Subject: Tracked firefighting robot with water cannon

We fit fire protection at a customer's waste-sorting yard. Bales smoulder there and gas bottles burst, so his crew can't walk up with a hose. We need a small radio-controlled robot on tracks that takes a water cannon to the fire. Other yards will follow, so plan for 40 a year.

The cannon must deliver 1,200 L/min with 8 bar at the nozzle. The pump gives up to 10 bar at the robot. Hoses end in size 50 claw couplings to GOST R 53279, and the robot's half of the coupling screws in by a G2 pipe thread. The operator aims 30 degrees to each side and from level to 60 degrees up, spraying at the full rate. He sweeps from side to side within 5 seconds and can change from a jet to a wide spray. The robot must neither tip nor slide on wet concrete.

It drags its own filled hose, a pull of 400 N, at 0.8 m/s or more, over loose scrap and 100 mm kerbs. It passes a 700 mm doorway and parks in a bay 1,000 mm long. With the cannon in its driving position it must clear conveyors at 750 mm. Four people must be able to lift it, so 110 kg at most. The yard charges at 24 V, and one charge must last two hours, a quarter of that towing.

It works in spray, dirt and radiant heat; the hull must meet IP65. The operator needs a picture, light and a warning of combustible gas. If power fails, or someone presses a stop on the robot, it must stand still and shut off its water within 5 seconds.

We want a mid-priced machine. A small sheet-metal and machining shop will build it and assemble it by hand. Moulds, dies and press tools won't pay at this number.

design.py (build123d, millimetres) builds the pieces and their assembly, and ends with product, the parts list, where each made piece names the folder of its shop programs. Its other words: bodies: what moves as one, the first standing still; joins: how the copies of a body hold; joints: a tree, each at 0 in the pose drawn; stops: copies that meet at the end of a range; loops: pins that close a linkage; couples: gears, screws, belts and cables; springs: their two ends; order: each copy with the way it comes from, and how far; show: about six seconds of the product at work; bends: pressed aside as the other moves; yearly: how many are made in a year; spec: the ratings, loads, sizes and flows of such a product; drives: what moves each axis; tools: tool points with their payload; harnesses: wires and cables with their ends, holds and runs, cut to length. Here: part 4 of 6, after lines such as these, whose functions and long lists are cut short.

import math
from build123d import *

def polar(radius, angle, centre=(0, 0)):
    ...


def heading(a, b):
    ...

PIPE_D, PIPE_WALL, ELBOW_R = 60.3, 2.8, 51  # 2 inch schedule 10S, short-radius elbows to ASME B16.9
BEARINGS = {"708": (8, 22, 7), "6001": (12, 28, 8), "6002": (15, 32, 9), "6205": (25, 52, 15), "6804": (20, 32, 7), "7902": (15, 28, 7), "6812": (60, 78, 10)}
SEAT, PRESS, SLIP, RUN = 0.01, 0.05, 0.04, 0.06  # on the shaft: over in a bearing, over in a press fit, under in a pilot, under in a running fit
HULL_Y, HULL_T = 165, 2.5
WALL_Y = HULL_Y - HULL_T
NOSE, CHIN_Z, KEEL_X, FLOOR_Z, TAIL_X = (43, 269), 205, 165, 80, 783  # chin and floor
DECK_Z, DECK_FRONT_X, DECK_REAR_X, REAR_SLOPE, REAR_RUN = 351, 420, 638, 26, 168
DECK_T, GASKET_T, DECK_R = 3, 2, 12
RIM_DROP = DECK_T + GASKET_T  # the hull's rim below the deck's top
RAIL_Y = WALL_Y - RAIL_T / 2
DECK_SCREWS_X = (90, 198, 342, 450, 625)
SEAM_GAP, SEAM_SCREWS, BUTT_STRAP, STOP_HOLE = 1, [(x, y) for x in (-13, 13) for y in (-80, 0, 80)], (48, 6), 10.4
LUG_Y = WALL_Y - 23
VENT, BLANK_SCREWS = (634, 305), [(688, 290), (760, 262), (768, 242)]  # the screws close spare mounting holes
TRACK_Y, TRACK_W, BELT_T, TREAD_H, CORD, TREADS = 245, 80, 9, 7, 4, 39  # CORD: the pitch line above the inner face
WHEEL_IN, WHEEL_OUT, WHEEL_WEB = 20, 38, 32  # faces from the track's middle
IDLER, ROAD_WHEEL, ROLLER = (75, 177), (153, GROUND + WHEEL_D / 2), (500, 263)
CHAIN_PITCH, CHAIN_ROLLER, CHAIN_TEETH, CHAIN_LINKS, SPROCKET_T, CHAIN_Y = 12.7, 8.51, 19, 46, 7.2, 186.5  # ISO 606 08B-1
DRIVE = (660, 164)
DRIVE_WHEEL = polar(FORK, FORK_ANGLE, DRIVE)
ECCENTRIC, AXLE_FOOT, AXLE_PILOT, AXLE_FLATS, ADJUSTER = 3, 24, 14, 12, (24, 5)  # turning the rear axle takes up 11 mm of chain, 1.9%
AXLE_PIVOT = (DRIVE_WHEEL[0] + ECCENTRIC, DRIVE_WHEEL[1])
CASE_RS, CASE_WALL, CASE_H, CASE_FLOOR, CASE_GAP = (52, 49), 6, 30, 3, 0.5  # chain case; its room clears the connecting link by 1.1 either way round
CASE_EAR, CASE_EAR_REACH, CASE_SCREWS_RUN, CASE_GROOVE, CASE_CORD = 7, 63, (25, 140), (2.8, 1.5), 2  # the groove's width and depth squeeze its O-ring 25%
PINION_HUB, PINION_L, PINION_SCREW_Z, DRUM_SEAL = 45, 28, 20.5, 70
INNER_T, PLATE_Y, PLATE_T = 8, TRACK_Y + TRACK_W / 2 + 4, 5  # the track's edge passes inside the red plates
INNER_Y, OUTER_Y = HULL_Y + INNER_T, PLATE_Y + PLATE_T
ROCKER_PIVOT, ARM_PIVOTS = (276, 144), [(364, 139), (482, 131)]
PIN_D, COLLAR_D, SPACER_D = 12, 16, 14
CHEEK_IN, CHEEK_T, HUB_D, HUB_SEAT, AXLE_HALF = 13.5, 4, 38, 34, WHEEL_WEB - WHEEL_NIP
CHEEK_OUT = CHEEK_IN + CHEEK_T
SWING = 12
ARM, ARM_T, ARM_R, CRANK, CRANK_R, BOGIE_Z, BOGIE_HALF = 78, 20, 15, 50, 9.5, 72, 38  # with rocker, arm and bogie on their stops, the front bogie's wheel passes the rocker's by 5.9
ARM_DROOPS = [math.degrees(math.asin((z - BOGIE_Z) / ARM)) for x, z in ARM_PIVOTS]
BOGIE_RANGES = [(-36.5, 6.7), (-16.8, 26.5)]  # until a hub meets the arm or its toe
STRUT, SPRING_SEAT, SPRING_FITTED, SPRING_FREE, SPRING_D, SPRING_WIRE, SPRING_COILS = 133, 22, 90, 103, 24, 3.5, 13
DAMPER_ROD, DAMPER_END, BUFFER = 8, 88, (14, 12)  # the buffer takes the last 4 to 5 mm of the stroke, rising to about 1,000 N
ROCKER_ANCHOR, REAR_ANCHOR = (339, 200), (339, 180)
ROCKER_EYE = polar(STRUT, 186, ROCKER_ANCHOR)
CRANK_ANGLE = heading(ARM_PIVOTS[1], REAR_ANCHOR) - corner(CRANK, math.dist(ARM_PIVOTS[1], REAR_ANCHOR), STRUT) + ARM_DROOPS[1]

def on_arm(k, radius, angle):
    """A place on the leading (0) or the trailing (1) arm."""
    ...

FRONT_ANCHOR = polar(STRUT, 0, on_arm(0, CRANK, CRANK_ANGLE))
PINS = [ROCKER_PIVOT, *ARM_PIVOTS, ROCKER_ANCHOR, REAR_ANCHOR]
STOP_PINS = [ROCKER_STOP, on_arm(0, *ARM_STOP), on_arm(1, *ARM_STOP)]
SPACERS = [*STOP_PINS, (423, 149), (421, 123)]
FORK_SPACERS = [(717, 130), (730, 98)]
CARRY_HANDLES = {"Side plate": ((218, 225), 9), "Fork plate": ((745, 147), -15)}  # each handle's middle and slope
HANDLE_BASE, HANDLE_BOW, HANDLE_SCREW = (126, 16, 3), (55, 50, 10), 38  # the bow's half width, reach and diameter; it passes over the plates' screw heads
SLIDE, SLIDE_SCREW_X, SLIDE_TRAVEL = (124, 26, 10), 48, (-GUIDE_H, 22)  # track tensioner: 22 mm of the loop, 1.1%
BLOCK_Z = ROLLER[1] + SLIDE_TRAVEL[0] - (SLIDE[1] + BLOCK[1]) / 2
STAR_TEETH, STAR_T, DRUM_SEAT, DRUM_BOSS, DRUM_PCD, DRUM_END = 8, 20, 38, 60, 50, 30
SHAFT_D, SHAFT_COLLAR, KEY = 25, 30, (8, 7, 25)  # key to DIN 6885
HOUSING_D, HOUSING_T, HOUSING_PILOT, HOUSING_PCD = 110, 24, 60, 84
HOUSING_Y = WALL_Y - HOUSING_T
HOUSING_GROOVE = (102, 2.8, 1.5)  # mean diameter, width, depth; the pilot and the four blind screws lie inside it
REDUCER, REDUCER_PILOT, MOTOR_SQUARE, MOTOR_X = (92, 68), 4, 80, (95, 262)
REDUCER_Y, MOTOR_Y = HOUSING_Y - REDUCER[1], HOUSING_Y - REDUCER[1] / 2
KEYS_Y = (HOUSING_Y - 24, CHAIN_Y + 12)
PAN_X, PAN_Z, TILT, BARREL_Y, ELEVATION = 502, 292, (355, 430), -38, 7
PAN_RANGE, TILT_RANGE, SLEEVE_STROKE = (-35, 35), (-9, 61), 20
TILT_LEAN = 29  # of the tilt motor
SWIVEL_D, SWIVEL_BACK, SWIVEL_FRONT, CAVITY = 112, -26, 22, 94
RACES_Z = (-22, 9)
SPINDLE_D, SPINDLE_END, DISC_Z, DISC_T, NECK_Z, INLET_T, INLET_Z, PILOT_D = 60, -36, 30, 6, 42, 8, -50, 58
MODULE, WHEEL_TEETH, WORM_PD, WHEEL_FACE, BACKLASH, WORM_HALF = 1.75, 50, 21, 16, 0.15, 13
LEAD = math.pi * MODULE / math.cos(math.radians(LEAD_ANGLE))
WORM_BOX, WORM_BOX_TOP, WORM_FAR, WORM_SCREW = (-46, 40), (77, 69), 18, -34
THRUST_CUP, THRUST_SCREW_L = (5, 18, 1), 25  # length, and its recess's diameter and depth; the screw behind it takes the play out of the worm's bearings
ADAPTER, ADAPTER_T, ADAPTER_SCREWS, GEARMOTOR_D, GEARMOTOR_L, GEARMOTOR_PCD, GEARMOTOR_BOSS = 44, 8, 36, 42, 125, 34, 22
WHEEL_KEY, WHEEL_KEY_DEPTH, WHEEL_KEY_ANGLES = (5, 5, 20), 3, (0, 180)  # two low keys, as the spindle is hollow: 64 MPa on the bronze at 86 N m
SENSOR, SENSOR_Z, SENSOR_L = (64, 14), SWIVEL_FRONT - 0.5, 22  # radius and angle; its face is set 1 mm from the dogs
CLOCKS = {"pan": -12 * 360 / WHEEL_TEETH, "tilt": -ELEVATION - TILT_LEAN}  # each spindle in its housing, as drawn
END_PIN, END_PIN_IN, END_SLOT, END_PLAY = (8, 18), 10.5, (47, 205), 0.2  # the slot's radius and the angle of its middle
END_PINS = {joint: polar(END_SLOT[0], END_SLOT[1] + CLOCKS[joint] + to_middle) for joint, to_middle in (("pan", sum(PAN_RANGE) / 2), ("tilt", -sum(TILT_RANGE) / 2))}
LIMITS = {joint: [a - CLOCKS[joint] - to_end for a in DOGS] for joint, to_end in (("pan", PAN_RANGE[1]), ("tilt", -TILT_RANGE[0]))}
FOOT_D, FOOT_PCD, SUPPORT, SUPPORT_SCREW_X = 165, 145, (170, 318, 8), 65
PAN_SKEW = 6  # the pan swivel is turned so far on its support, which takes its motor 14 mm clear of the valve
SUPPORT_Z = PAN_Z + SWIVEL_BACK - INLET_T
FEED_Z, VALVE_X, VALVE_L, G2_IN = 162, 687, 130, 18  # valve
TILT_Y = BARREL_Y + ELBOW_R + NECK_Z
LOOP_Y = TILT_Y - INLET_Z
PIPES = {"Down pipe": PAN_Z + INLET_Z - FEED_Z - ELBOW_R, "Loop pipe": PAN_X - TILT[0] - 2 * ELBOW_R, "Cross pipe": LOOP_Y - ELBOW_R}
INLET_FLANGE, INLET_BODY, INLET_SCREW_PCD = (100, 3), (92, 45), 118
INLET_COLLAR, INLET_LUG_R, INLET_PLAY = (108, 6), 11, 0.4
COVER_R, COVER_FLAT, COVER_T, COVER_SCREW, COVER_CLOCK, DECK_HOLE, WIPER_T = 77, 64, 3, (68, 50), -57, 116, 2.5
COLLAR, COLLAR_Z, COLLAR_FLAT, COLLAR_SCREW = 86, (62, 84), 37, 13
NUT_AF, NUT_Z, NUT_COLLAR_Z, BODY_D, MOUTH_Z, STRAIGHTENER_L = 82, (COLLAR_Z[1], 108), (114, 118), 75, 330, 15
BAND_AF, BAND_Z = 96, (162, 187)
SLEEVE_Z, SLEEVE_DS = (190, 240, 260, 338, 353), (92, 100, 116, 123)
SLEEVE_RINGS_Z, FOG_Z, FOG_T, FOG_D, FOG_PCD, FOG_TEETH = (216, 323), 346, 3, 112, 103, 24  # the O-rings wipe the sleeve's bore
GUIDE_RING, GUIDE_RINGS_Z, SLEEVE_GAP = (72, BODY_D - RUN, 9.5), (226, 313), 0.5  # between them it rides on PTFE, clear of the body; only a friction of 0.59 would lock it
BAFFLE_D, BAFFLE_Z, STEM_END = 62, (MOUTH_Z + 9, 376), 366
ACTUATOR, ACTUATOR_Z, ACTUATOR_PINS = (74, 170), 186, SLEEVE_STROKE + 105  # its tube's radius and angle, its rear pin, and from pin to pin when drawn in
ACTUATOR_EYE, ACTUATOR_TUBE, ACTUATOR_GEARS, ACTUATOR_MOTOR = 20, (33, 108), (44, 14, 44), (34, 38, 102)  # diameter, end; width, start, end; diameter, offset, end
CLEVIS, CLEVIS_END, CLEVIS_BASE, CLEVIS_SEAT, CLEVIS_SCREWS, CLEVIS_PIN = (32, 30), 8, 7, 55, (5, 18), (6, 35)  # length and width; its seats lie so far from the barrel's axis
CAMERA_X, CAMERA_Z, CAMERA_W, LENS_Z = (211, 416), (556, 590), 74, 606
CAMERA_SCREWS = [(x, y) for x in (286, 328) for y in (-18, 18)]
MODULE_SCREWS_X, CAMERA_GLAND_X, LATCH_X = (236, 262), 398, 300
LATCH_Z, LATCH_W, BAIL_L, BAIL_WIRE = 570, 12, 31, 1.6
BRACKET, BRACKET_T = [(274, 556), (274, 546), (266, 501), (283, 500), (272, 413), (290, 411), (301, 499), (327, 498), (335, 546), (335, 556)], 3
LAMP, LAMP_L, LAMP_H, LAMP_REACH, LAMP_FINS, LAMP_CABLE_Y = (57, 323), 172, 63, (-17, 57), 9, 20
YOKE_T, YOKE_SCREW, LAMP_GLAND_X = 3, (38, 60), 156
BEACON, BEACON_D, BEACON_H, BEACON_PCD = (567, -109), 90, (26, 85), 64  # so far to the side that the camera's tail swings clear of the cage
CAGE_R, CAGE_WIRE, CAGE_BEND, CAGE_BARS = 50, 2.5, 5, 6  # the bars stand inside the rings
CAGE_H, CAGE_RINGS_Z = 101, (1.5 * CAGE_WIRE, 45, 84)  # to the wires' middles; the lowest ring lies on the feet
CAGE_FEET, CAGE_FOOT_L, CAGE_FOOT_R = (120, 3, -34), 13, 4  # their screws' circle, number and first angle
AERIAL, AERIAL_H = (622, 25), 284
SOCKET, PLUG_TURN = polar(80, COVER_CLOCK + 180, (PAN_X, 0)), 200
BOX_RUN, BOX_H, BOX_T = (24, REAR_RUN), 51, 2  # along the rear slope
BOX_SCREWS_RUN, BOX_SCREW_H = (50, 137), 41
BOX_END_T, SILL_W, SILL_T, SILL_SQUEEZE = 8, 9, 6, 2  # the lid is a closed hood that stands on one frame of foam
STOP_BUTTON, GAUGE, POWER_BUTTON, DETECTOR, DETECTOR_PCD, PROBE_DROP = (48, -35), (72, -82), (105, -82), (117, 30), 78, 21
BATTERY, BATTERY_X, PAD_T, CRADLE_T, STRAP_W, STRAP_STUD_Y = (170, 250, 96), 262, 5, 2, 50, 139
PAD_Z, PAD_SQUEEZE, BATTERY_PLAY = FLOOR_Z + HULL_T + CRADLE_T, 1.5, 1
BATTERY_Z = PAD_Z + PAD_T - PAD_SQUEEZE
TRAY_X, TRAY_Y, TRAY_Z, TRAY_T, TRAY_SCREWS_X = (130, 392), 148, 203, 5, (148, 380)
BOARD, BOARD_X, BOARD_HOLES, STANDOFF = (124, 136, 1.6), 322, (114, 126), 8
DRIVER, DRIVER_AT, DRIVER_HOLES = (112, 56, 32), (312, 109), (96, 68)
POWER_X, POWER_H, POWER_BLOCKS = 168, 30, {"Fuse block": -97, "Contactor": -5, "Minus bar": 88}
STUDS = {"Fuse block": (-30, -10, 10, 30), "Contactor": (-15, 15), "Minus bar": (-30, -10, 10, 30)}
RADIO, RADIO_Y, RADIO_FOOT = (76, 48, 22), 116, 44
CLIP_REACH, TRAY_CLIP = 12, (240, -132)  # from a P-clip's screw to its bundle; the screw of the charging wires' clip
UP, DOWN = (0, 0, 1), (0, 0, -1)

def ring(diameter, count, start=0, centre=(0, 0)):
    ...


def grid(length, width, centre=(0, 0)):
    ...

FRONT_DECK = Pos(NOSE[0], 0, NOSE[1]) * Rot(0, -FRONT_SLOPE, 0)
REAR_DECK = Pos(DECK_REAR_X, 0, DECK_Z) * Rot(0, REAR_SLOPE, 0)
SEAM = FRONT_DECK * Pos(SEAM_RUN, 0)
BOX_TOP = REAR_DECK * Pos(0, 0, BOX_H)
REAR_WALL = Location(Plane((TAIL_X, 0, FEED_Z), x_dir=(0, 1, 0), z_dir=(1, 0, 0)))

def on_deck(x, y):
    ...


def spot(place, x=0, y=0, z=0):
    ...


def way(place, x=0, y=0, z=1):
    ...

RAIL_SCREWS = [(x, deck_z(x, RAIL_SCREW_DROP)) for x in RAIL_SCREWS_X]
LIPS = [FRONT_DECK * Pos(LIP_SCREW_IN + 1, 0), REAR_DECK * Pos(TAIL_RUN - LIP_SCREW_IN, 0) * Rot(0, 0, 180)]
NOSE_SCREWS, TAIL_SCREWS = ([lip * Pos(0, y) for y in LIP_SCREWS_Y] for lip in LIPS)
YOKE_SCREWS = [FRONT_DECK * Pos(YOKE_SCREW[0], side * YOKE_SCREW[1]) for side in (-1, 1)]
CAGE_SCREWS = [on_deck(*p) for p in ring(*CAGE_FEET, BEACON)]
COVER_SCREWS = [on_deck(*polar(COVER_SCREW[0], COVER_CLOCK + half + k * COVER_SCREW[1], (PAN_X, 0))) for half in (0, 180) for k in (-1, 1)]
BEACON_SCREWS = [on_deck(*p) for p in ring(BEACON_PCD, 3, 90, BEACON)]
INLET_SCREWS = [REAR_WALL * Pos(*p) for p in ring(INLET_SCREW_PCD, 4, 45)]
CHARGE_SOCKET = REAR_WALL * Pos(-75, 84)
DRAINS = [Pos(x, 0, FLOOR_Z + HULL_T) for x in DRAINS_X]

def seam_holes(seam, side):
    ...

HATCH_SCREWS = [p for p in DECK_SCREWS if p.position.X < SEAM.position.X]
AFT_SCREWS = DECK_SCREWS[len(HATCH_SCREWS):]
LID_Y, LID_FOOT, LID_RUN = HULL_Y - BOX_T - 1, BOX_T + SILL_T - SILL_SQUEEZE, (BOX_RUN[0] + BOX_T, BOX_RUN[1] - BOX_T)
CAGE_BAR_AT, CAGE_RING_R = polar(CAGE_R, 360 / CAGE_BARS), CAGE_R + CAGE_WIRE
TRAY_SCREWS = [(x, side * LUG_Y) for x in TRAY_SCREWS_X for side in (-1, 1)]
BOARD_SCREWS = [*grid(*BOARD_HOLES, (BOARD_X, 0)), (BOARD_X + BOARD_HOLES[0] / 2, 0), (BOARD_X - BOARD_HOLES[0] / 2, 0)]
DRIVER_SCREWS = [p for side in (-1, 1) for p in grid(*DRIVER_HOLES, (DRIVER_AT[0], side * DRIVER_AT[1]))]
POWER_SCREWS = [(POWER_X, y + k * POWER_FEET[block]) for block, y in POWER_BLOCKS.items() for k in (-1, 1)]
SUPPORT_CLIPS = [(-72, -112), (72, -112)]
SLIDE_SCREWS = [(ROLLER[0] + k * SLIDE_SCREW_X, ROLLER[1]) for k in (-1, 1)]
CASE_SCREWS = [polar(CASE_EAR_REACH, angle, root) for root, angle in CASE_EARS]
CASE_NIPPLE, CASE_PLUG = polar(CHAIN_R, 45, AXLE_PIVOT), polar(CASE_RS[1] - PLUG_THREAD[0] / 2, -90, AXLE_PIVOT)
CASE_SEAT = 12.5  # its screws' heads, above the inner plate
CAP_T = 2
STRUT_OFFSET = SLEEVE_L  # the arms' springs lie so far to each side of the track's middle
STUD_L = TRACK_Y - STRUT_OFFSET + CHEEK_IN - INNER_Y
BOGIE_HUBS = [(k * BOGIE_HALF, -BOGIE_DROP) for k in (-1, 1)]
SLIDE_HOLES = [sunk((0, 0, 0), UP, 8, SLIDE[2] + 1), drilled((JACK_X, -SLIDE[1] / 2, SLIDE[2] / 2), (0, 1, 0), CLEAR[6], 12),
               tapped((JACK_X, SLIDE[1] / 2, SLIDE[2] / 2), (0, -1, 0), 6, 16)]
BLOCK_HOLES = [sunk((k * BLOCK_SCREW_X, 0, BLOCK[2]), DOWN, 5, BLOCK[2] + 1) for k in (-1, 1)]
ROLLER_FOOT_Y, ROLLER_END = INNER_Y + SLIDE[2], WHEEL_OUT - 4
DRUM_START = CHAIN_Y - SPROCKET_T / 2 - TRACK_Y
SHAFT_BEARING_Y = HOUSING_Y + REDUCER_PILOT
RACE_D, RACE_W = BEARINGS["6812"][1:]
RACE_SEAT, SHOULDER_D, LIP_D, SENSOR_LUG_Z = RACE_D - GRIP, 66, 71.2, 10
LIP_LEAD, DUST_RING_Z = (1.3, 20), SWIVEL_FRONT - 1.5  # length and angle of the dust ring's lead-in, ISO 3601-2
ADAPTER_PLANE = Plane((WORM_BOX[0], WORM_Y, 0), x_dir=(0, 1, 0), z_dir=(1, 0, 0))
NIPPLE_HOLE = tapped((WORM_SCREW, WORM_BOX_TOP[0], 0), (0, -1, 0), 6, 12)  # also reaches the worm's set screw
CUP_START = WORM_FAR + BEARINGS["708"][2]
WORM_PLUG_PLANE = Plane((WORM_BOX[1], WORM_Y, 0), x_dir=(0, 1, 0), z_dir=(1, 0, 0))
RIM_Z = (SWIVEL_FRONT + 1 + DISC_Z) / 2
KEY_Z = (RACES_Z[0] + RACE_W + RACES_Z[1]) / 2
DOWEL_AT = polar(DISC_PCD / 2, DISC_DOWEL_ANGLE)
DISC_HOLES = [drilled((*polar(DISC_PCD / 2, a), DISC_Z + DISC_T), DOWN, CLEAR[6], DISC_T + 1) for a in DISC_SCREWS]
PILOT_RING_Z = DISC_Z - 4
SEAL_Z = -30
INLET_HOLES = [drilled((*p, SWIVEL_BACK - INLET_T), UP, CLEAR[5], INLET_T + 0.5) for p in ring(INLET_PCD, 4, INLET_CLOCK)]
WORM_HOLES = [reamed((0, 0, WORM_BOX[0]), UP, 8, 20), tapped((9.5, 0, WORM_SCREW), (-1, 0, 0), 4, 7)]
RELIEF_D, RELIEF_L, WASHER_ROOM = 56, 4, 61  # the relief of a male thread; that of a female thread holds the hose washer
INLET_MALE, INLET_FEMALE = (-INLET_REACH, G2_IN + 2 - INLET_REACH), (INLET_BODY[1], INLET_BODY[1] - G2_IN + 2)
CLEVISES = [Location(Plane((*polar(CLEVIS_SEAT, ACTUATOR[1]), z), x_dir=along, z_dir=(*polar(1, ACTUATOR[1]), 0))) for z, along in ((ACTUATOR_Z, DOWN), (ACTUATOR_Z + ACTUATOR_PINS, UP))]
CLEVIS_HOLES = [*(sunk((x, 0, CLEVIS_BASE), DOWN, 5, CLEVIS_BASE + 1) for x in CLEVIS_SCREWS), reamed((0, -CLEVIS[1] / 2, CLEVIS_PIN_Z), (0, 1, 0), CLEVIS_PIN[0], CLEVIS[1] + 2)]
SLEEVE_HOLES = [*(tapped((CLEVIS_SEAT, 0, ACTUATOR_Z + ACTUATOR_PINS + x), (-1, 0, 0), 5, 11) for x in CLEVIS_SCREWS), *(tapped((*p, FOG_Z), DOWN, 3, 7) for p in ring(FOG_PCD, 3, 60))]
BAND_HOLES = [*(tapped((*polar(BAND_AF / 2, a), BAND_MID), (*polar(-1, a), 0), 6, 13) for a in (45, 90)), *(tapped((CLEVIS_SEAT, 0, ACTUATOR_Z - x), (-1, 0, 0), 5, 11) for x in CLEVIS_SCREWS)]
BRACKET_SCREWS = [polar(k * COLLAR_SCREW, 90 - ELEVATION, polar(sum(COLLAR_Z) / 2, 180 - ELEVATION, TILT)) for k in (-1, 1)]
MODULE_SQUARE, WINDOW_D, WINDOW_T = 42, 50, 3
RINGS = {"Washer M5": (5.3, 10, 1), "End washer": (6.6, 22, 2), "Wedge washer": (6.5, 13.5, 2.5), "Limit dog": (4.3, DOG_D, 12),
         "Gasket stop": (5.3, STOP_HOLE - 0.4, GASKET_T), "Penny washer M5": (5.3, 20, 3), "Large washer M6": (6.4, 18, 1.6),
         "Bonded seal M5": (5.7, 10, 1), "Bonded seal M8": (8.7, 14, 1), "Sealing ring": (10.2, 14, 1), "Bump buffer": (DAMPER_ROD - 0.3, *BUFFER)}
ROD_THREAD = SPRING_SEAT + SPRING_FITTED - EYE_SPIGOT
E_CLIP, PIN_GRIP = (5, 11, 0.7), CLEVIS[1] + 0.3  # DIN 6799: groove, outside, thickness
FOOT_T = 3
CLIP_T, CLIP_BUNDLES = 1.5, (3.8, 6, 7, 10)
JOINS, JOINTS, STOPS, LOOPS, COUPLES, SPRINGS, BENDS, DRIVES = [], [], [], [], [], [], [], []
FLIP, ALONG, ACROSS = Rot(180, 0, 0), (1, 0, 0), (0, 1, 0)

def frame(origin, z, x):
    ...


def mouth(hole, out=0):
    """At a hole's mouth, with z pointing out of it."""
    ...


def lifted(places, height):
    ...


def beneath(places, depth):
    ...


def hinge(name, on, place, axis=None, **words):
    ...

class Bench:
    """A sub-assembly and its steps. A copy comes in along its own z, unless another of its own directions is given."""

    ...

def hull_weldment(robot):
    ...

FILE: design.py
class TrackUnit:
    """One side's running gear and drive."""

    def __init__(self, side):
        self.side, self.hand = side, "left" if side < 0 else "right"
        self.track, self.away = "Track-1" if side < 0 else "Track-2", (0, side * 150, 0)
        self.outer_wheels = []

    def flat(self, y, p=(0, 0)):
        return frame((p[0], self.side * y, p[1]), (0, -1, 0), ALONG)

    def out(self, y, p):
        return frame((p[0], self.side * y, p[1]), (0, self.side, 0), ALONG)

    def both(self, half, p):
        return [self.out(TRACK_Y + half, p), self.out(TRACK_Y - half, p) * FLIP]

    def turned_by_track(self, joint, wheel):
        COUPLES.append({"follows": joint, "drive": f"{self.hand} sprocket", "between": [wheel, self.hub], "belt": self.track})

    def carrier(self):
        bench = Bench(f"{self.hand} carrier")
        bench.put(f"{self.hand.title()} inner plate", self.flat(HULL_Y + INNER_T / 2))
        for piece, places in (("Pivot pin", PINS), ("Anchor stud", [FRONT_ANCHOR])):
            bench.each(piece, [self.out(INNER_Y, p) for p in places])
            bench.screws("Countersunk", 8, 20, [self.out(HULL_Y, p) * FLIP for p in places])
        bench.put("Rear axle", self.out(INNER_Y, DRIVE_WHEEL))
        bench.put("Chain adjuster", self.out(HULL_Y, DRIVE_WHEEL), DOWN)
        bench.put("Wheel screw", self.out(HULL_Y - ADJUSTER[1], AXLE_PIVOT) * FLIP)
        bench.put("Grease nipple", self.out(HULL_Y, CASE_NIPPLE) * FLIP)
        bench.put("Sealing ring", self.out(HULL_Y, CASE_PLUG) * FLIP)
        bench.put("Case plug", self.out(HULL_Y - RINGS["Sealing ring"][2], CASE_PLUG) * FLIP)  # with it out, the case is flushed through the nipple
        upright = self.out(INNER_Y, ROLLER) * Rot(0, 0, 90 + 90 * self.side)
        block = upright * Pos(0, BLOCK_Z - ROLLER[1])
        bench.put("Tension block", block)
        bench.screws("Countersunk", 5, 16, [block * mouth(hole) for hole in BLOCK_HOLES])
        slide = Bench(f"{self.hand} tensioner")
        slide.put("Tension slide", upright)
        slide.put("Roller axle", self.out(ROLLER_FOOT_Y, ROLLER))
        slide.screws("Countersunk", 8, 20, [upright * FLIP])
        bench.mount(slide, self.away)
        bench.put("Jack screw", upright * mouth(SLIDE_HOLES[2], SLIDE_TRAVEL[1]), travel=70)
        clamps = [self.out(ROLLER_FOOT_Y, p) for p in SLIDE_SCREWS]
        bench.each("Wedge washer", clamps)
        bench.screws("Cap", 6, 20, lifted(clamps, RINGS["Wedge washer"][2]))  # a ball-end key reaches them over the red plate
        return bench

    def drive(self):
        bench, body = Bench(f"{self.hand} drive unit"), f"{self.hand} drive"
        housing, shaft = self.out(HOUSING_Y, DRIVE), self.out(0, DRIVE)
        case = bench.put("Bearing housing", housing)
        race = bench.bearing("6205", self.out(SHAFT_BEARING_Y + BEARINGS["6205"][2], DRIVE) * FLIP, case, body)
        self.shaft = bench.put("Drive shaft", shaft, travel=110, body=body, press=race)
        bench.put("Shaft seal", self.out(INNER_Y - 7.5, DRIVE), travel=130, press=case)
        bench.put("Drive key", shaft * frame((SHAFT_D / 2 - 4, 0, KEYS_Y[0]), ALONG, UP), travel=60, body=body)
        bench.put("O-ring 100x2", housing * Pos(0, 0, HOUSING_T - HOUSING_GROOVE[2] / 2), travel=130)
        hinge(body, "hull", housing, ACROSS)
        return bench

    def gear_motor(self, robot):
        """It is lowered in beside the hull's middle plane and slid on its shaft."""
        body, housing = f"{self.hand} drive", self.out(HOUSING_Y, DRIVE)
        bench = Bench(f"{self.hand} gear motor")
        bench.put("Drive reducer", housing)
        output = bench.also("Reducer output", housing, body)
        motor = bench.also("Drive motor", Pos(DRIVE[0] - MOTOR_X[0], self.side * MOTOR_Y, DRIVE[1]))
        robot.mount(bench, (0, -self.side * REDUCER[1], 0), (0, 0, 260))
        robot.screws("Cap", 6, 80, beneath([housing * Pos(*p) for p in ring(HOUSING_PCD, 4, 45)], REDUCER[1]))
        DRIVES.append({"joint": body, "by": [motor, output], "rated": 43, "peak": 86, "speed": 900, "brake": True})

    def chain_drive(self):
        """Hub, sprockets and chain in their case; they slide on the rear axle and the drive shaft together."""
        body, shaft, middle = f"{self.hand} sprocket", f"{self.hand} drive", self.out(TRACK_Y, DRIVE_WHEEL)
        bench = Bench(f"{self.hand} chain drive", body)
        self.hub = bench.put("Drive hub", middle)
        width = BEARINGS["6002"][2]
        for place in (middle * Pos(0, 0, DRUM_END - width), middle * Pos(0, 0, DRUM_START + width) * FLIP):
            bench.bearing("6002", place, self.hub, "hull")
        bench.put(f"V-ring {DRUM_SEAL}", self.out(INNER_Y + CASE_H, DRIVE_WHEEL), DOWN, press=self.hub)
        bench.put(f"{self.hand.title()} chain case", self.flat(INNER_Y), (0, 0, self.side), body="hull")
        bench.put("Case ring", self.flat(INNER_Y + CASE_GROOVE[1] / 2), (0, 0, self.side), body="hull")
        wheel = bench.put("Chain wheel", self.out(CHAIN_Y, DRIVE_WHEEL), DOWN)
        bench.screws("Button", 6, 20, [middle * Pos(*p, DRUM_START) * FLIP for p in ring(DRUM_PCD, 4)])
        self.pinion = bench.put("Chain pinion", self.out(CHAIN_Y, DRIVE), DOWN, body=shaft)
        chain = bench.put("Chain", self.flat(CHAIN_Y), "opened", body="hull")
        hinge(body, "hull", middle, ACROSS)
        COUPLES.append({"follows": body, "drive": shaft, "between": [wheel, self.pinion], "belt": chain})
        return bench

    def top_roller(self):
        body, middle = f"{self.hand} top roller", self.out(TRACK_Y, ROLLER)
        bench = Bench(body, body)
        roller = bench.put("Top roller", middle)
        width = BEARINGS["6002"][2]
        for place in (middle * Pos(0, 0, ROLLER_END - width), middle * Pos(0, 0, width - WHEEL_OUT) * FLIP):
            bench.bearing("6002", place, roller, "hull")
        hinge(body, "hull", middle, ACROSS)
        self.turned_by_track(body, roller)
        return bench

    def fit_wheel(self, bench, inner, piece, p, body, axle):
        wheel = bench.put(piece, self.both(0, p)[inner], body=body, press=axle)
        bench.put("Wheel screw", self.both(WHEEL_WEB, p)[inner], body=body)
        return wheel

    def wheel_frame(self, body, cheek, origin, wheel, stations, pivot=None):
        """Two cheeks pressed on their hubs, with the axle and the inner wheel of each station."""
        bench = Bench(body, body)
        inner = bench.put(cheek, self.flat(TRACK_Y - CHEEK_IN - CHEEK_T / 2, origin))
        hubs = bench.each("Wheel hub", [self.out(TRACK_Y, p) for p in stations.values()], press=inner)
        if pivot:
            hubs.append(bench.put(pivot, self.out(TRACK_Y, origin), press=inner))
        outer = bench.put(cheek, self.flat(TRACK_Y + CHEEK_IN + CHEEK_T / 2, origin), (0, 0, -self.side), press=hubs)
        for hub, (name, p) in zip(hubs, stations.items()):
            # The axle is pressed into the first bearing while a tube carries its inner ring; the second goes on under a dolly that bears on both its rings
            far, near = self.both(CHEEK_OUT - BEARINGS["6001"][2], p)
            axle = bench.put("Wheel axle", self.out(TRACK_Y, p), travel=60, body=name, press=bench.bearing("6001", near, hub, name))
            JOINS.append([bench.bearing("6001", far, hub, name), axle, "press"])
            hinge(name, body, self.out(TRACK_Y, p), ACROSS)
            self.turned_by_track(name, self.fit_wheel(bench, 1, wheel, p, name, axle))
            self.outer_wheels.append((wheel, p, name, axle))
        return bench, hubs, outer

    def strut(self, lever, anchor, eye, y):
        """A coil spring over a damper, from the hull to a lever."""
        bench, rod = Bench(f"{lever} strut", f"{lever} damper"), f"{lever} rod"
        dx, dz = polar(1, heading(anchor, eye))
        place = frame(spot(self.out(y, anchor)), (dx, 0, dz), (dz, 0, -dx))
        foot, head = place * Pos(0, 0, SPRING_SEAT), place * Pos(0, 0, SPRING_SEAT + SPRING_FITTED)
        damper = bench.put("Damper", place)
        bench.also("Damper rod", place, rod)
        BENDS.append([bench.put("Bump buffer", place * Pos(0, 0, ROD_THREAD - BUFFER[1]), body=rod), damper])
        spring = bench.put("Spring", foot, travel=110, body="hull")
        bench.put("Spring eye", head, body=rod)
        hinge(bench.body, "hull", place, ACROSS)
        JOINTS.append({"name": rod, "type": "slide", "on": bench.body, "moves": rod, "at": spot(head), "axis": way(place)})
        LOOPS.append({"between": [rod, lever], "at": spot(self.out(y, eye)), "axis": ACROSS})
        SPRINGS.append({"copy": spring, "from": [bench.body, spot(foot)], "to": [rod, spot(head)]})
        return bench

    def swings(self, body, pivot, slotted, spacer):
        hinge(body, "hull", self.out(TRACK_Y, pivot), ACROSS, range=[-SWING, SWING])
        STOPS.extend({"joint": body, "at": k * SWING, "between": [slotted, spacer]} for k in (-1, 1))

    def rocker(self, spacer):
        body = f"{self.hand} rocker"
        stations = {f"{self.hand} idler": IDLER, f"{self.hand} road wheel": ROAD_WHEEL}
        bench, hubs, cheek = self.wheel_frame(body, "Rocker cheek", ROCKER_PIVOT, "Large wheel", stations, "Rocker hub")
        bench.each("Bush", self.both(ARM_T / 2, ROCKER_PIVOT), press=hubs[-1])
        self.swings(body, ROCKER_PIVOT, cheek, spacer)
        strut = self.strut(body, ROCKER_ANCHOR, ROCKER_EYE, TRACK_Y)
        strut.put("Cheek pin", self.out(TRACK_Y, ROCKER_EYE), body=body)
        bench.mount(strut, (0, 0, 90))
        bench.screws("Button", 6, 16, self.both(CHEEK_OUT, ROCKER_EYE))
        return bench

    def bogie_arm(self, k, spacer):
        body, bogie = (f"{self.hand} {('front', 'rear')[k]} {part}" for part in ("arm", "bogie"))
        bench, foot, crank = Bench(body, body), on_arm(k, ARM, 0), on_arm(k, CRANK, CRANK_ANGLE)
        arm = bench.put("Bogie arm", self.flat(TRACK_Y, ARM_PIVOTS[k]) * Rot(0, 0 if k else 180, 0) * Rot(0, 0, -ARM_DROOPS[k]))
        bench.each("Bush", self.both(ARM_T / 2, ARM_PIVOTS[k]) + self.both(ARM_T / 2, foot), press=arm)
        self.swings(body, ARM_PIVOTS[k], arm, spacer)
        bench.mount(self.strut(body, (FRONT_ANCHOR, REAR_ANCHOR)[k], crank, TRACK_Y + (2 * k - 1) * STRUT_OFFSET), (0, 0, 60))
        bench.put("Crank pin", self.both(0, crank)[1 - k], travel=70, press=arm)
        bench.put("Cheek pin", self.out(TRACK_Y, foot), travel=70, body=bogie)
        hinge(bogie, body, self.out(TRACK_Y, foot), ACROSS, range=BOGIE_RANGES[k], after={body: (1 - 2 * k) * SWING})  # on level ground the arm rises first
        stations = {f"{bogie} wheel {n + 1}": (foot[0] + x, foot[1] + z) for n, (x, z) in enumerate(BOGIE_HUBS)}
        wheels, hubs, cheek = self.wheel_frame(bogie, "Bogie cheek", foot, "Small wheel", stations)
        STOPS.extend({"joint": bogie, "at": end, "between": [hub, arm]} for end, hub in zip(BOGIE_RANGES[k], hubs[::-1]))
        bench.mount(wheels, (0, 0, -60))
        bench.screws("Button", 6, 16, self.both(CHEEK_OUT, foot), bogie)
        return bench

    def build(self, robot):
        robot.mount(self.carrier(), self.away)
        spacers = robot.each("Stop pin", [self.out(INNER_Y, p) for p in STOP_PINS])
        posts = robot.each("Spacer", [self.out(INNER_Y, p) for p in SPACERS + FORK_SPACERS if p not in STOP_PINS])
        inside = [self.out(WALL_Y, p) * FLIP for p in SPACERS + FORK_SPACERS]
        robot.sealed_screws(8, 25, inside, room=40)
        robot.mount(self.drive(), (0, self.side * (WALL_Y - OUTER_Y - 2), 0), (0, 0, 260))
        robot.screws("Countersunk", 8, 25, [self.out(INNER_Y, p) for p in ring(HOUSING_PCD, 4, 0, DRIVE)])
        self.gear_motor(robot)

        shaft, pinion = f"{self.hand} drive", self.out(CHAIN_Y, DRIVE)
        robot.put("Drive key", self.out(KEYS_Y[1], DRIVE) * frame((SHAFT_D / 2 - 4, 0, 0), ALONG, UP), body=shaft)
        robot.mount(self.chain_drive(), self.away)
        robot.screws("Cap", 5, 20, [self.out(INNER_Y + CASE_SEAT, p) for p in CASE_SCREWS])
        robot.screws("Set", 6, 10, [pinion * frame((0, (SHAFT_D - SLIP) / 2 + 10, PINION_SCREW_Z), ACROSS, ALONG)], shaft)
        robot.put(f"V-ring {PINION_HUB}", self.out(INNER_Y + CASE_H, DRIVE), travel=110, body=shaft, press=self.pinion)
        for p, post in zip(FORK_SPACERS, posts[-2:]):
            robot.put(f"V-ring {SPACER_D}", self.out(INNER_Y + CASE_H, p), travel=110, press=post)
        sprocket, middle = f"{self.hand} sprocket", self.out(TRACK_Y, DRIVE_WHEEL)
        robot.put("Drive star", middle, travel=60, body=sprocket)
        robot.put("Axle sleeve", self.out(TRACK_Y + DRUM_END, DRIVE_WHEEL))

        robot.mount(self.bogie_arm(0, spacers[1]), self.away)
        robot.mount(self.top_roller(), self.away)
        ends = [self.out(INNER_Y + STUD_L, FRONT_ANCHOR), self.out(TRACK_Y + ROLLER_END, ROLLER)]
        robot.each("End washer", ends)
        robot.screws("Button", 6, 12, lifted(ends, RINGS["End washer"][2]))
        robot.mount(self.rocker(spacers[0]), self.away)
        robot.put("Pin sleeve", self.out(TRACK_Y - CHEEK_IN, REAR_ANCHOR), travel=70)
        robot.mount(self.bogie_arm(1, spacers[2]), self.away)
        robot.each("Pin sleeve", [self.out(TRACK_Y + CHEEK_IN, p) for p in PINS if p != REAR_ANCHOR])
        # The track goes on from the side, before the outer wheels, with the top roller wound down by the lugs' height
        robot.put("Track", self.flat(TRACK_Y), "wound")
        for station in self.outer_wheels:
            self.fit_wheel(robot, 0, *station)
        robot.put("Drive rim", middle, body=sprocket)
        robot.screws("Cap", 6, 55, [middle * Pos(*p, DRUM_END) for p in ring(DRUM_PCD, 4, 45)], sprocket)

        robot.put("Side plate", self.flat(PLATE_Y + PLATE_T / 2), (0, 0, -self.side))
        fork = Bench(f"{self.hand} fork")
        plate = fork.put("Fork plate", self.flat(PLATE_Y + PLATE_T / 2))
        JOINS.append([fork.bearing("6804", self.out(OUTER_Y - BEARINGS["6804"][2], DRIVE), plate, shaft), self.shaft, "press"])
        robot.mount(fork, self.away)
        robot.put("End washer", self.out(OUTER_Y, DRIVE), body=shaft)
        robot.screws("Button", 6, 12, [self.out(OUTER_Y + RINGS["End washer"][2], DRIVE)], shaft)
        capped = {ROCKER_PIVOT: "Rocker cap", ARM_PIVOTS[1]: "Pivot cap", AXLE_PIVOT: "Pivot cap"}
        for p, cap in capped.items():
            robot.put(cap, self.out(OUTER_Y, p))
        robot.screws("Button", 6, 20, [self.out(OUTER_Y + CAP_T, p) for p in capped])
        washed = [ROCKER_ANCHOR, ARM_PIVOTS[0]]
        robot.each("Large washer M6", [self.out(OUTER_Y, p) for p in washed])
        robot.screws("Button", 6, 16, [self.out(OUTER_Y + RINGS["Large washer M6"][2] * (p in washed), p) for p in PINS + SPACERS + FORK_SPACERS if p not in capped])
        for p, slope in CARRY_HANDLES.values():
            place = self.out(OUTER_Y, p) * Rot(0, 0, 90 + self.side * (90 - slope))
            robot.put("Carrying handle", place)
            robot.screws("Button", 5, 8, [place * Pos(k * HANDLE_SCREW, 0, HANDLE_BASE[2]) for k in (-1, 1)])


PAN_SWIVEL = Pos(PAN_X, 0, PAN_Z) * Rot(0, 0, 180 - PAN_SKEW)
PAN_SPINDLE = PAN_SWIVEL * Rot(0, 0, CLOCKS["pan"])
TILT_AXIS = frame((TILT[0], TILT_Y, TILT[1]), (0, -1, 0), ALONG)
TILT_SWIVEL, TILT_SPINDLE = TILT_AXIS * Rot(0, 0, TILT_LEAN), TILT_AXIS * Rot(0, 0, -ELEVATION)
BARREL = frame((TILT[0], BARREL_Y, TILT[1]), way(TILT_SPINDLE, -1, 0, 0), (0, -1, 0))
CAMERA = Pos(0, BARREL_Y, 0)
PUSHER_EYE = BARREL * Rot(0, 0, ACTUATOR[1]) * Pos(ACTUATOR[0], 0, ACTUATOR_Z)
CHARGE_CLIP = frame((*TRAY_CLIP, TRAY_Z), UP, (0, -1, 0))
REAR_CLIPS = [frame((PAN_X + x, y, SUPPORT_Z), UP, ACROSS) for x, y in SUPPORT_CLIPS]
PIPE_TIES = [frame((PAN_X, ELBOW_R + 12, TILT[1]), ACROSS, (-1, 0, 1)), frame((PAN_X - ELBOW_R - 20, LOOP_Y + ELBOW_R, TILT[1]), ALONG, (0, -1, 1))]
BRACKET_SEATS = beneath([CAMERA * Pos(*p, CAMERA_Z[0]) for p in CAMERA_SCREWS], BRACKET_T)
BRACKET_CLIPS = {3.8: BRACKET_SEATS[0] * Rot(0, 0, -90), 6: BRACKET_SEATS[3]}
STRAP_STUDS = [Pos(BATTERY_X, side * STRAP_STUD_Y, FLOOR_Z + HULL_T) for side in (-1, 1)]


def swivel(joint, base, place, spindle):
    """The worm-driven swivel that pan and tilt share."""
    bench, worm_body = Bench(f"{joint} swivel", base), f"{joint} worm"
    face = place * ADAPTER_PLANE.location
    line = face * Pos(0, 0, -WORM_BOX[0])  # z runs along the worm, from its middle
    housing = bench.put("Swivel housing", place)
    bench.put("End pin", place * Pos(*END_PINS[joint], SWIVEL_FRONT - END_PIN_IN), press=housing)
    bench.bearing("6812", place * Pos(0, 0, RACES_Z[1] + RACE_W) * FLIP, housing, joint, 60)
    rotor = Bench(f"{joint} spindle", joint)
    shoulder = rotor.put("Spindle", spindle)
    rotor.put("Disc dowel", spindle * Pos(*DOWEL_AT, SWIVEL_FRONT + 1.5), press=shoulder)
    rotor.put("O-ring 66x3", spindle * Pos(0, 0, DUST_RING_Z), DOWN, 80, press=shoulder)
    bench.mount(rotor, Vector(way(place)) * 80)
    keys = [spindle * Rot(0, 0, a) * frame((SPINDLE_D / 2 - WHEEL_KEY_DEPTH, 0, KEY_Z), ALONG, UP) for a in WHEEL_KEY_ANGLES]
    bench.each("Wheel key", keys, [(0, 0, 5), (-60, 0, 0)], body=joint)
    wheel = bench.put("Worm wheel", spindle, DOWN, 60, joint)
    bench.bearing("6812", place * Pos(0, 0, RACES_Z[0] + RACE_W) * FLIP, None, joint)
    bench.put("Circlip", spindle * Pos(0, 0, RACES_Z[0]) * FLIP, body=joint)

    # The near bearing is pressed on at the bench. The far one cannot pass the wheel: it follows from the other end, with an anvil on the worm's bare motor end
    cartridge = Bench(worm_body, worm_body)
    worm = cartridge.put("Worm", line)
    JOINS.append([cartridge.bearing("7902", face * Pos(0, 0, BEARINGS["7902"][2]) * FLIP, housing, worm_body, body=base), worm, "press"])
    bench.mount(cartridge, Vector(way(line)) * -90)
    bench.steps[-1].update(lead=LEAD, at=spot(line))
    JOINS.append([bench.bearing("708", line * Pos(0, 0, WORM_FAR), None, worm_body), worm, "press"])
    bench.put("Thrust cup", line * Pos(0, 0, CUP_START))
    bench.put("Worm plug", place * WORM_PLUG_PLANE.location)
    bench.screws("Set", 6, THRUST_SCREW_L, [line * Pos(0, 0, CUP_START + THRUST_CUP[0] + THRUST_SCREW_L)])
    drive = Bench(f"{joint} motor", base)
    motor = drive.put(f"{joint.title()} motor", face * Pos(0, 0, -ADAPTER_T))
    shaft = drive.also(f"{joint.title()} motor shaft", line * Pos(0, 0, WORM_BOX[0] - ADAPTER_T), worm_body)
    drive.put("Motor adapter", face)
    drive.screws("Countersunk", 4, 16, [face * Pos(*p) for p in ring(GEARMOTOR_PCD, 4)])
    bench.mount(drive, Vector(way(face)) * -50)
    bench.screws("Cap", 4, 16, beneath([face * Pos(*p) for p in grid(ADAPTER_SCREWS, ADAPTER_SCREWS)], ADAPTER_T))
    # The thrust screw is run in until the worm has no end play, and locked; only then is the worm fixed on the motor's shaft
    bench.put("Lock nut M6", place * WORM_PLUG_PLANE.location)
    bench.screws("Set", 4, 6, [line * mouth(WORM_HOLES[1], -0.5)], worm_body)
    bench.put("Grease nipple", place * mouth(NIPPLE_HOLE))
    bench.put("Limit switch", place * Pos(*polar(*SENSOR), SENSOR_Z))
    bench.put("Panel nut M8", place * Pos(*polar(*SENSOR), SENSOR_LUG_Z) * FLIP)
    dogs = [spindle * frame((*polar(SWIVEL_D / 2, a), RIM_Z), (*polar(1, a), 0), UP) for a in LIMITS[joint]]
    bench.each("Limit dog", dogs, body=joint)
    bench.screws("Button", 4, 20, lifted(dogs, RINGS["Limit dog"][2]), joint)
    hinge(worm_body, base, line)
    return bench, [worm, wheel], [motor, shaft]


def couple_swivel(bench, joint, base, place, spindle, sense, rated, peak, speed):
    """Bolts a swivel on its inlet flange. The worm passes on 30 to 40%; the peak is what the bridge's limit of 3.2 A allows."""
    bench.put("O-ring 59x3", place * Pos(0, 0, SEAL_Z), travel=60, body=base)
    unit, gears, motor = swivel(joint, base, place, spindle)
    bench.mount(unit, Vector(way(place)) * 60)
    bench.screws("Cap", 5, 16, [place * mouth(hole) for hole in INLET_HOLES], base)
    COUPLES.append({"follows": f"{joint} worm", "drive": joint, "ratio": sense * WHEEL_TEETH, "between": gears})
    DRIVES.append({"joint": joint, "by": motor, "rated": rated, "peak": peak, "speed": speed, "brake": True})


def outlet(bench, spindle):
    flange = bench.put("Outlet flange", spindle)
    return flange, spindle * Pos(0, 0, NECK_Z)


def weld_run(bench, last, place, run):
    """Butt-welds pipes in a row; a direction stands for an elbow that bends toward it."""
    for item in run:
        if item in PIPES:
            last, place = bench.put(item, place, weld=last), place * Pos(0, 0, PIPES[item])
        else:
            place = frame(place.position, way(place), item)
            last, place = bench.put("Elbow", place, weld=last), place * frame((ELBOW_R, 0, ELBOW_R), ALONG, DOWN)
    return last, place


def monitor_base():
    """Foot, down pipe, elbow and nipple are trimmed and welded in a jig that stands for the hull's lugs and rear wall."""
    bench, valve = Bench("monitor base"), Pos(VALVE_X, 0, FEED_Z)
    last, end = weld_run(bench, bench.put("Monitor foot", PAN_SWIVEL), PAN_SWIVEL * Pos(0, 0, INLET_Z) * FLIP, ["Down pipe", ALONG])
    bench.put("Feed nipple", end, weld=last)
    parts = [bench.put("Valve", valve, ALONG), bench.also("Valve ball", valve, "valve")]
    hinge("valve", "hull", valve, range=[0, 90])
    DRIVES.append({"joint": "valve", "by": parts, "rated": 20, "peak": 30, "speed": 10})  # open only while it has power: its spring shuts it
    hinge("pan", "hull", PAN_SWIVEL, range=PAN_RANGE)
    couple_swivel(bench, "pan", "hull", PAN_SWIVEL, PAN_SPINDLE, 1, 44, 56, 18)
    support = Pos(PAN_X, 0, SUPPORT_Z)
    bench.put("Monitor support", support, [(0, 0, -20), (-180, 0, 0)])
    bench.screws("Cap", 8, 16, beneath([support * Pos(*p) for p in ring(FOOT_PCD, 4, 45)], SUPPORT[2]))
    bench.put("Radio", support * Pos(0, RADIO_Y))
    bench.each("P-clip 10", REAR_CLIPS)
    bench.screws("Button", 4, 10, [support * Pos(k * RADIO_FOOT, RADIO_Y, FOOT_T) for k in (-1, 1)] + lifted(REAR_CLIPS, 2 * CLIP_T))
    return bench


def pan_link():
    bench = Bench("pan link", "pan")
    run = ["Loop pipe", ACROSS, "Cross pipe", (-1, 0, 0), "Loop pipe", (0, -1, 0)]
    last, end = weld_run(bench, *outlet(bench, PAN_SPINDLE), run)
    bench.put("Inlet flange", TILT_SWIVEL, weld=last)
    bench.put("O-ring 55x2", PAN_SWIVEL * Pos(0, 0, PILOT_RING_Z), DOWN)
    for place, pipe in zip(PIPE_TIES, ("Cross pipe-1", "Loop pipe-2")):
        bench.put("Pipe tie", place, "tied", tie=pipe)  # a ball-lock strap
    hinge("tilt", "pan", TILT_AXIS, ACROSS, range=TILT_RANGE)
    couple_swivel(bench, "tilt", "pan", TILT_SWIVEL, TILT_SPINDLE, -1, 54, 86, 13)
    return bench


def nozzle():
    bench, core, sleeve = Bench("nozzle", "tilt"), Bench("stem", "tilt"), Bench("sleeve", "sleeve")
    core.put("Straightener", BARREL * Pos(0, 0, NUT_Z[1]), press=bench.put("Nozzle body", BARREL))
    core.put("Stem", BARREL)
    core.screws("Button", 8, 30, [BARREL * Pos(0, 0, NUT_Z[1]) * FLIP])
    bench.mount(core, Vector(way(BARREL)) * -300)
    bench.put("Hose washer", BARREL * Pos(0, 0, NUT_Z[1]) * FLIP)
    turned = BARREL * Rot(0, 0, ACTUATOR[1])
    bench.put("Nozzle band", turned, travel=220)
    bench.screws("Set", 6, 10, [turned * mouth(hole, (BODY_D - 0.1 - BAND_AF) / 2 + 10) for hole in BAND_HOLES[:2]])
    for z in sorted(SLEEVE_RINGS_Z + GUIDE_RINGS_Z):
        bench.put("Guide ring" if z in GUIDE_RINGS_Z else "O-ring 69x3", turned * Pos(0, 0, z) * Rot(0, 0, 90), travel=160)
    sleeve.put("Nozzle sleeve", turned)
    sleeve.put("Fog ring", turned * Pos(0, 0, FOG_Z))
    sleeve.screws("Button", 3, 8, [turned * mouth(hole, FOG_T) for hole in SLEEVE_HOLES[2:]])
    bench.mount(sleeve, Vector(way(BARREL)) * 200)
    bench.put("Baffle", BARREL, travel=90)
    bench.screws("Button", 8, 25, [BARREL * Pos(0, 0, BAFFLE_Z[1])])
    seats = {body: BARREL * place for body, place in zip(("tilt", "sleeve"), CLEVISES)}
    for body, seat in seats.items():
        bench.put("Actuator clevis", seat, body=body)
        bench.screws("Countersunk", 5, 16, [seat * mouth(hole) for hole in CLEVIS_HOLES[:2]], body)
    parts = [bench.put("Nozzle actuator", PUSHER_EYE, ALONG, 60, "actuator"), bench.also("Actuator rod", PUSHER_EYE, "actuator rod")]
    for body, z in zip(seats, (0, ACTUATOR_PINS)):
        head = PUSHER_EYE * frame((0, -CLEVIS[1] / 2, z), (0, -1, 0), (-1, 0, 0))
        pin = bench.put("Clevis pin", head, travel=50, body=body)
        bench.put("E-clip", head * Pos(0, 0, -PIN_GRIP - E_CLIP[2]), (-1, 0, 0), 20, body, snap=pin)
    JOINTS.append({"name": "sleeve", "type": "slide", "on": "tilt", "moves": "sleeve", "at": spot(BARREL, z=SLEEVE_Z[2]), "axis": way(BARREL), "range": [0, SLEEVE_STROKE]})
    hinge("actuator", "tilt", PUSHER_EYE, way(PUSHER_EYE, *ACROSS))
    JOINTS.append({"name": "actuator rod", "type": "slide", "on": "actuator", "moves": "actuator rod", "at": spot(PUSHER_EYE, z=ACTUATOR_TUBE[1]), "axis": way(PUSHER_EYE)})
    LOOPS.append({"between": ["actuator rod", "sleeve"], "at": spot(PUSHER_EYE, z=ACTUATOR_PINS), "axis": way(PUSHER_EYE, *ACROSS)})
    DRIVES.append({"joint": "sleeve", "by": parts, "rated": 600, "peak": 750, "speed": 5, "brake": True})
    return bench


def camera():
    bench, floor = Bench("camera", "tilt"), CAMERA * Pos(0, 0, CAMERA_Z[0])
    body = bench.put("Camera body", CAMERA)
    JOINS.append([bench.also("Camera window", CAMERA * frame((CAMERA_X[0] + WINDOW_T, 0, LENS_Z), (-1, 0, 0), UP)), body, "glue"])
    bench.put("Gland", floor * Pos(CAMERA_GLAND_X, 0) * FLIP)
    bench.put("Panel nut M12", floor * Pos(CAMERA_GLAND_X, 0, 3))
    bench.put("Camera module", CAMERA, [(10, 0, 0), (0, 0, 80)])
    bench.screws("Cap", 3, 8, [CAMERA * Pos(x, 0, LENS_Z - MODULE_SQUARE / 2 - 4) * FLIP for x in MODULE_SCREWS_X])
    return bench

def barrel():
    bench = Bench("barrel", "tilt")
    last, end = weld_run(bench, *outlet(bench, TILT_SPINDLE), [way(BARREL)])
    bench.put("Barrel stub", BARREL, weld=last)
    bench.put("O-ring 55x2", TILT_SPINDLE * Pos(0, 0, PILOT_RING_Z), DOWN)
    bench.mount(nozzle(), Vector(way(BARREL)) * 50)
    for piece, side in (("Camera bracket", -1), ("Far bracket", 1)):
        bench.put(piece, CAMERA, [(0, side * 12, 0), (0, 0, 100)])
        bench.screws("Button", 5, 10, [CAMERA * frame((x, side * (COLLAR_FLAT + BRACKET_T), z), (0, side, 0), ALONG) for x, z in BRACKET_SCREWS])
    bench.mount(camera(), (0, 0, 60))
    bench.screws("Button", 4, 8, BRACKET_SEATS[1:3])
    for bundle, place in BRACKET_CLIPS.items():
        bench.put(f"P-clip {bundle}", place)
    bench.screws("Button", 4, 12, lifted(BRACKET_CLIPS.values(), 2 * CLIP_T))
    return bench


def electrics_tray():
    bench, top = Bench("tray"), Pos(0, 0, TRAY_Z)
    bench.put("Tray", top)
    for piece, y in POWER_BLOCKS.items():
        bench.put(piece, top * Pos(POWER_X, y))
    bench.each("Servo driver", [top * Pos(DRIVER_AT[0], side * DRIVER_AT[1]) for side in (-1, 1)])
    bench.put("P-clip 7", CHARGE_CLIP)
    bench.screws("Button", 4, 8, [top * Pos(*p, FOOT_T) for p in [*POWER_SCREWS, *DRIVER_SCREWS, TRAY_CLIP]])
    posts = [top * Pos(*p) for p in BOARD_SCREWS]
    bench.each("Standoff", posts)
    bench.put("Control board", top * Pos(BOARD_X, 0, STANDOFF))
    bench.screws("Button", 3, 6, lifted(posts, STANDOFF + BOARD[2]))
    return bench


def through_panel(bench, piece, nut, place, thickness):
    bench.put(piece, place)
    bench.put(nut, place * Pos(0, 0, -thickness) * FLIP)


def hatch():
    bench = Bench("hatch")
    sheet = bench.put("Hatch", FRONT_DECK)
    bench.each("Clinch nut", beneath(YOKE_SCREWS, DECK_T), press=sheet)
    bench.put("Lamp yoke", FRONT_DECK)
    bench.screws("Button", 5, 10, lifted(YOKE_SCREWS, YOKE_T))
    bench.each("Nose screw", lifted(NOSE_SCREWS[1:3], YOKE_T))  # the lamp keeps them in the hatch; an open spanner reaches them from the front
    lamp = Pos(LAMP[0], 0, LAMP[1])
    JOINS.append([bench.put("Lamp", lamp, travel=70), bench.also("Lamp lens", lamp), "glue"])
    bench.screws("Button", 8, 16, [frame((LAMP[0], side * (LAMP_L / 2 + YOKE_T), LAMP[1]), (0, side, 0), ALONG) for side in (-1, 1)])
    through_panel(bench, "Gland", "Panel nut M12", on_deck(LAMP_GLAND_X, LAMP_CABLE_Y), DECK_T)
    return bench


def deck():
    bench, strap, under = Bench("deck"), Bench("butt strap"), SEAM * Pos(0, 0, -RIM_DROP)
    sheet = bench.put("Deck", Pos())
    box = bench.put("Box frame", REAR_DECK, weld=sheet)  # all round, watertight
    bench.each("Clinch nut", beneath(CAGE_SCREWS + COVER_SCREWS, DECK_T), press=sheet)
    bench.put("Sill gasket", REAR_DECK * Pos(sum(BOX_RUN) / 2, 0, BOX_T), travel=60, glue=box)
    for side in (-1, 1):
        bench.each("Washer M5", [REAR_DECK * frame((x, side * (HULL_Y - BOX_T), BOX_SCREW_H), (0, -side, 0), UP) for x in BOX_SCREWS_RUN], [(0, 0, 10), (30, 0, 0)], glue=box)
    bar = strap.put("Butt strap", under)
    strap.put("Seam gasket", under, glue=bar)
    strap.each("Gasket stop", [under * Pos(*p) for p in SEAM_SCREWS], glue=bar)
    bench.mount(strap, (0, 0, -40))
    bench.screws("Countersunk", 4, 12, [mouth(hole) for hole in seam_holes(SEAM, 1)])
    through_panel(bench, "Aerial", "Panel nut M12", on_deck(*AERIAL), DECK_T)
    through_panel(bench, "Monitor socket", "Panel nut M17", on_deck(*SOCKET), DECK_T)
    JOINS.append([bench.put("Beacon", on_deck(*BEACON)), bench.also("Beacon lens", on_deck(*BEACON)), "glue"])
    bench.screws("Button", 4, 12, beneath(BEACON_SCREWS, DECK_T))
    return bench


def box_lid():
    bench, detector = Bench("box lid"), BOX_TOP * Pos(*DETECTOR)
    lid = bench.put("Box lid", REAR_DECK)
    bench.each("Box end", [REAR_DECK * frame((0, side * (LID_Y - BOX_END_T / 2), 0), (0, -1, 0), ALONG) for side in (-1, 1)], (0, -1, 0), 60, weld=lid)  # watertight, and the rim is dressed flat
    bench.put("Stop button", BOX_TOP * Pos(*STOP_BUTTON))
    bench.also("Stop head", BOX_TOP * Pos(*STOP_BUTTON))
    bench.each("Panel nut M16", beneath([BOX_TOP * Pos(*STOP_BUTTON)], BOX_T))
    through_panel(bench, "Charge gauge", "Panel nut M22", BOX_TOP * Pos(*GAUGE), BOX_T)
    through_panel(bench, "Power button", "Panel nut M22", BOX_TOP * Pos(*POWER_BUTTON), BOX_T)
    bench.put("Gas detector", detector, travel=60)
    bench.also("Detector cap", detector)
    bench.screws("Button", 4, 8, beneath([detector * Pos(*p) for p in ring(DETECTOR_PCD, 3, 60)], BOX_T))
    bench.put("Gas probe", BOX_TOP * frame((LID_RUN[1], DETECTOR[1], -PROBE_DROP), ALONG, UP), travel=50)
    return bench


def cage():
    """The beacon's wire guard, resistance-welded wherever a wire crosses a ring."""
    bench, middle = Bench("cage"), on_deck(*BEACON)
    rings = bench.each("Cage ring", [middle * Pos(0, 0, z) for z in CAGE_RINGS_Z])
    bench.each("Cage bar", [middle * Pos(k * CAGE_BAR_AT[0], 0) * Rot(0, 0, 90) for k in (-1, 1)], travel=CAGE_H, weld=rings)
    bench.put("Cage bow", middle, travel=CAGE_H, weld=rings)
    bench.each("Cage foot", [on_deck(*p) * Pos(0, 0, CAGE_WIRE / 2) * Rot(0, 0, heading(BEACON, p)) for p in ring(*CAGE_FEET, BEACON)], DOWN, weld=rings[0])
    return bench


def whole_robot():
    robot = Bench("robot")
    hull_weldment(robot)
    for place in DRAINS:
        robot.put("Drain valve", place, [(0, 0, 30), (-60, 0, 0), (0, 0, 250)])
    robot.each("Panel nut M20", beneath(DRAINS, HULL_T))
    for unit in (TrackUnit(-1), TrackUnit(1)):
        unit.build(robot)
        through_panel(robot, "Vent", "Panel nut M12", unit.out(HULL_Y, VENT), HULL_T)
        robot.sealed_screws(5, 12, [unit.out(HULL_Y, p) for p in BLANK_SCREWS])
        robot.each("Lock nut M5", [unit.out(WALL_Y, p) * FLIP for p in BLANK_SCREWS], [(0, 0, 30), (-40, 0, 0)])
    through_panel(robot, "Charge socket", "Panel nut M20", CHARGE_SOCKET, HULL_T)

    robot.put("Battery pad", Pos(BATTERY_X, 0, PAD_Z), travel=280, glue="Battery cradle-1")
    robot.put("Battery", Pos(BATTERY_X, 0, BATTERY_Z), travel=280)
    robot.put("Battery strap", Pos(BATTERY_X, 0, FLOOR_Z + HULL_T), travel=280)
    robot.each("Lock nut M6", lifted(STRAP_STUDS, CRADLE_T), travel=280)
    robot.each("Shoulder screw", [Pos(*p, TRAY_Z - TRAY_T) for p in TRAY_SCREWS[2:]])
    robot.mount(electrics_tray(), (-45, 0, 0), (0, 0, 180))
    robot.screws("Button", 6, 12, [Pos(*p, TRAY_Z) for p in TRAY_SCREWS[:2]])
    robot.each("Lock nut M6", [Pos(POWER_X, y + stud, TRAY_Z + POWER_H + 3) for piece, y in POWER_BLOCKS.items() for stud in STUDS[piece]])
    robot.mount(monitor_base(), (0, 0, 260))
    robot.screws("Button", 6, 16, [Pos(*p, SUPPORT_Z) for p in grid(2 * SUPPORT_SCREW_X, 2 * LUG_Y, (PAN_X, 0))])

    inlet = REAR_WALL * Pos(0, 0, GASKET_T)
    robot.put("Inlet gasket", REAR_WALL, glue="Belly-1")
    robot.each("End washer", INLET_SCREWS, glue="Belly-1")  # the gasket's stops
    robot.put("Inlet body", inlet, travel=170)  # pipe sealant seals both threads of the valve and locks it upright; it is not listed as a join
    robot.put("Inlet collar", inlet, travel=60)
    seats = lifted(INLET_SCREWS, GASKET_T + INLET_COLLAR[1])
    robot.each("Penny washer M5", seats, travel=50)
    robot.screws("Button", 5, 16, lifted(seats, RINGS["Penny washer M5"][2]))
    robot.put("Strainer", inlet * Pos(0, 0, INLET_FEMALE[1] - RELIEF_L), travel=120)
    robot.put("Hose washer", inlet * Pos(0, 0, INLET_FEMALE[1] - RELIEF_L), travel=90)
    robot.put("Hose coupling", inlet * Pos(0, 0, INLET_BODY[1]), travel=90)

    for side in (-1, 1):
        rail = robot.put("Deck rail", Pos(0, side * RAIL_Y), travel=120)
        robot.sealed_screws(5, 12, [frame((x, side * HULL_Y, z), (0, side, 0), ALONG) for x, z in RAIL_SCREWS])
        robot.put("Rail gasket", Pos(0, side * RAIL_Y), travel=120, glue=rail)
        robot.each("Gasket stop", lifted([on_deck(x, side * RAIL_Y) for x in DECK_SCREWS_X], -RIM_DROP), travel=120, glue=rail)
    robot.each("Lip gasket", lifted(LIPS, -RIM_DROP), travel=120, glue="Belly-1")
    robot.each("Gasket stop", lifted(NOSE_SCREWS + TAIL_SCREWS, -RIM_DROP), travel=120, glue="Belly-1")
    robot.mount(deck(), (0, 0, 120))
    robot.screws("Cap", 5, 16, AFT_SCREWS)
    robot.screws("Button", 5, 16, lifted(TAIL_SCREWS, BOX_T))
    robot.mount(hatch(), Vector(way(FRONT_DECK)) * 120)
    robot.screws("Cap", 5, 16, HATCH_SCREWS)
    robot.screws("Button", 5, 12, NOSE_SCREWS[::3])
    robot.screws("Countersunk", 4, 12, [mouth(hole) for hole in seam_holes(SEAM, -1)])
    robot.mount(box_lid(), Vector(way(REAR_DECK)) * 120)
    robot.screws("Button", 5, 12, [REAR_DECK * frame((x, side * HULL_Y, BOX_SCREW_H), (0, side, 0), ALONG) for x in BOX_SCREWS_RUN for side in (-1, 1)])

    robot.mount(pan_link(), (0, 0, 200))
    robot.screws("Button", 6, 12, [PAN_SPINDLE * mouth(hole) for hole in DISC_HOLES], "pan", 30)
    cover = Pos(PAN_X, 0, DECK_Z + GASKET_T) * Rot(0, 0, COVER_CLOCK)
    robot.put("Riser wiper", cover * Pos(0, 0, -GASKET_T / 2), "opened")
    robot.each("Gasket stop", COVER_SCREWS, travel=15, glue="Deck-1")
    robot.put("Riser cover", cover, [(9.3, 0, 0), (0, 0, 170)])
    robot.put("Riser cover", cover * Rot(0, 0, 180), [(0, 0, 13), (200, 0, 0)])
    robot.screws("Button", 5, 12, lifted(COVER_SCREWS, GASKET_T + COVER_T))
    robot.mount(barrel(), (0, -200, 0))
    robot.screws("Button", 6, 12, [TILT_SPINDLE * mouth(hole) for hole in DISC_HOLES], "tilt")
    robot.put("Monitor plug", on_deck(*SOCKET) * Rot(0, 0, PLUG_TURN), travel=10)
    robot.put("Camera hood", CAMERA, travel=100, body="tilt")
    catches = [CAMERA * frame((LATCH_X, side * CAMERA_W / 2, LATCH_Z), (0, side, 0), (-side, 0, 0)) for side in (-1, 1)]
    robot.each("Camera catch", catches, body="tilt")  # they come riveted to the body, and are shut here

    robot.mount(cage(), (0, 0, 120))
    robot.screws("Button", 5, 10, lifted(CAGE_SCREWS, CAGE_WIRE))
    return robot.steps


ORDER = whole_robot()
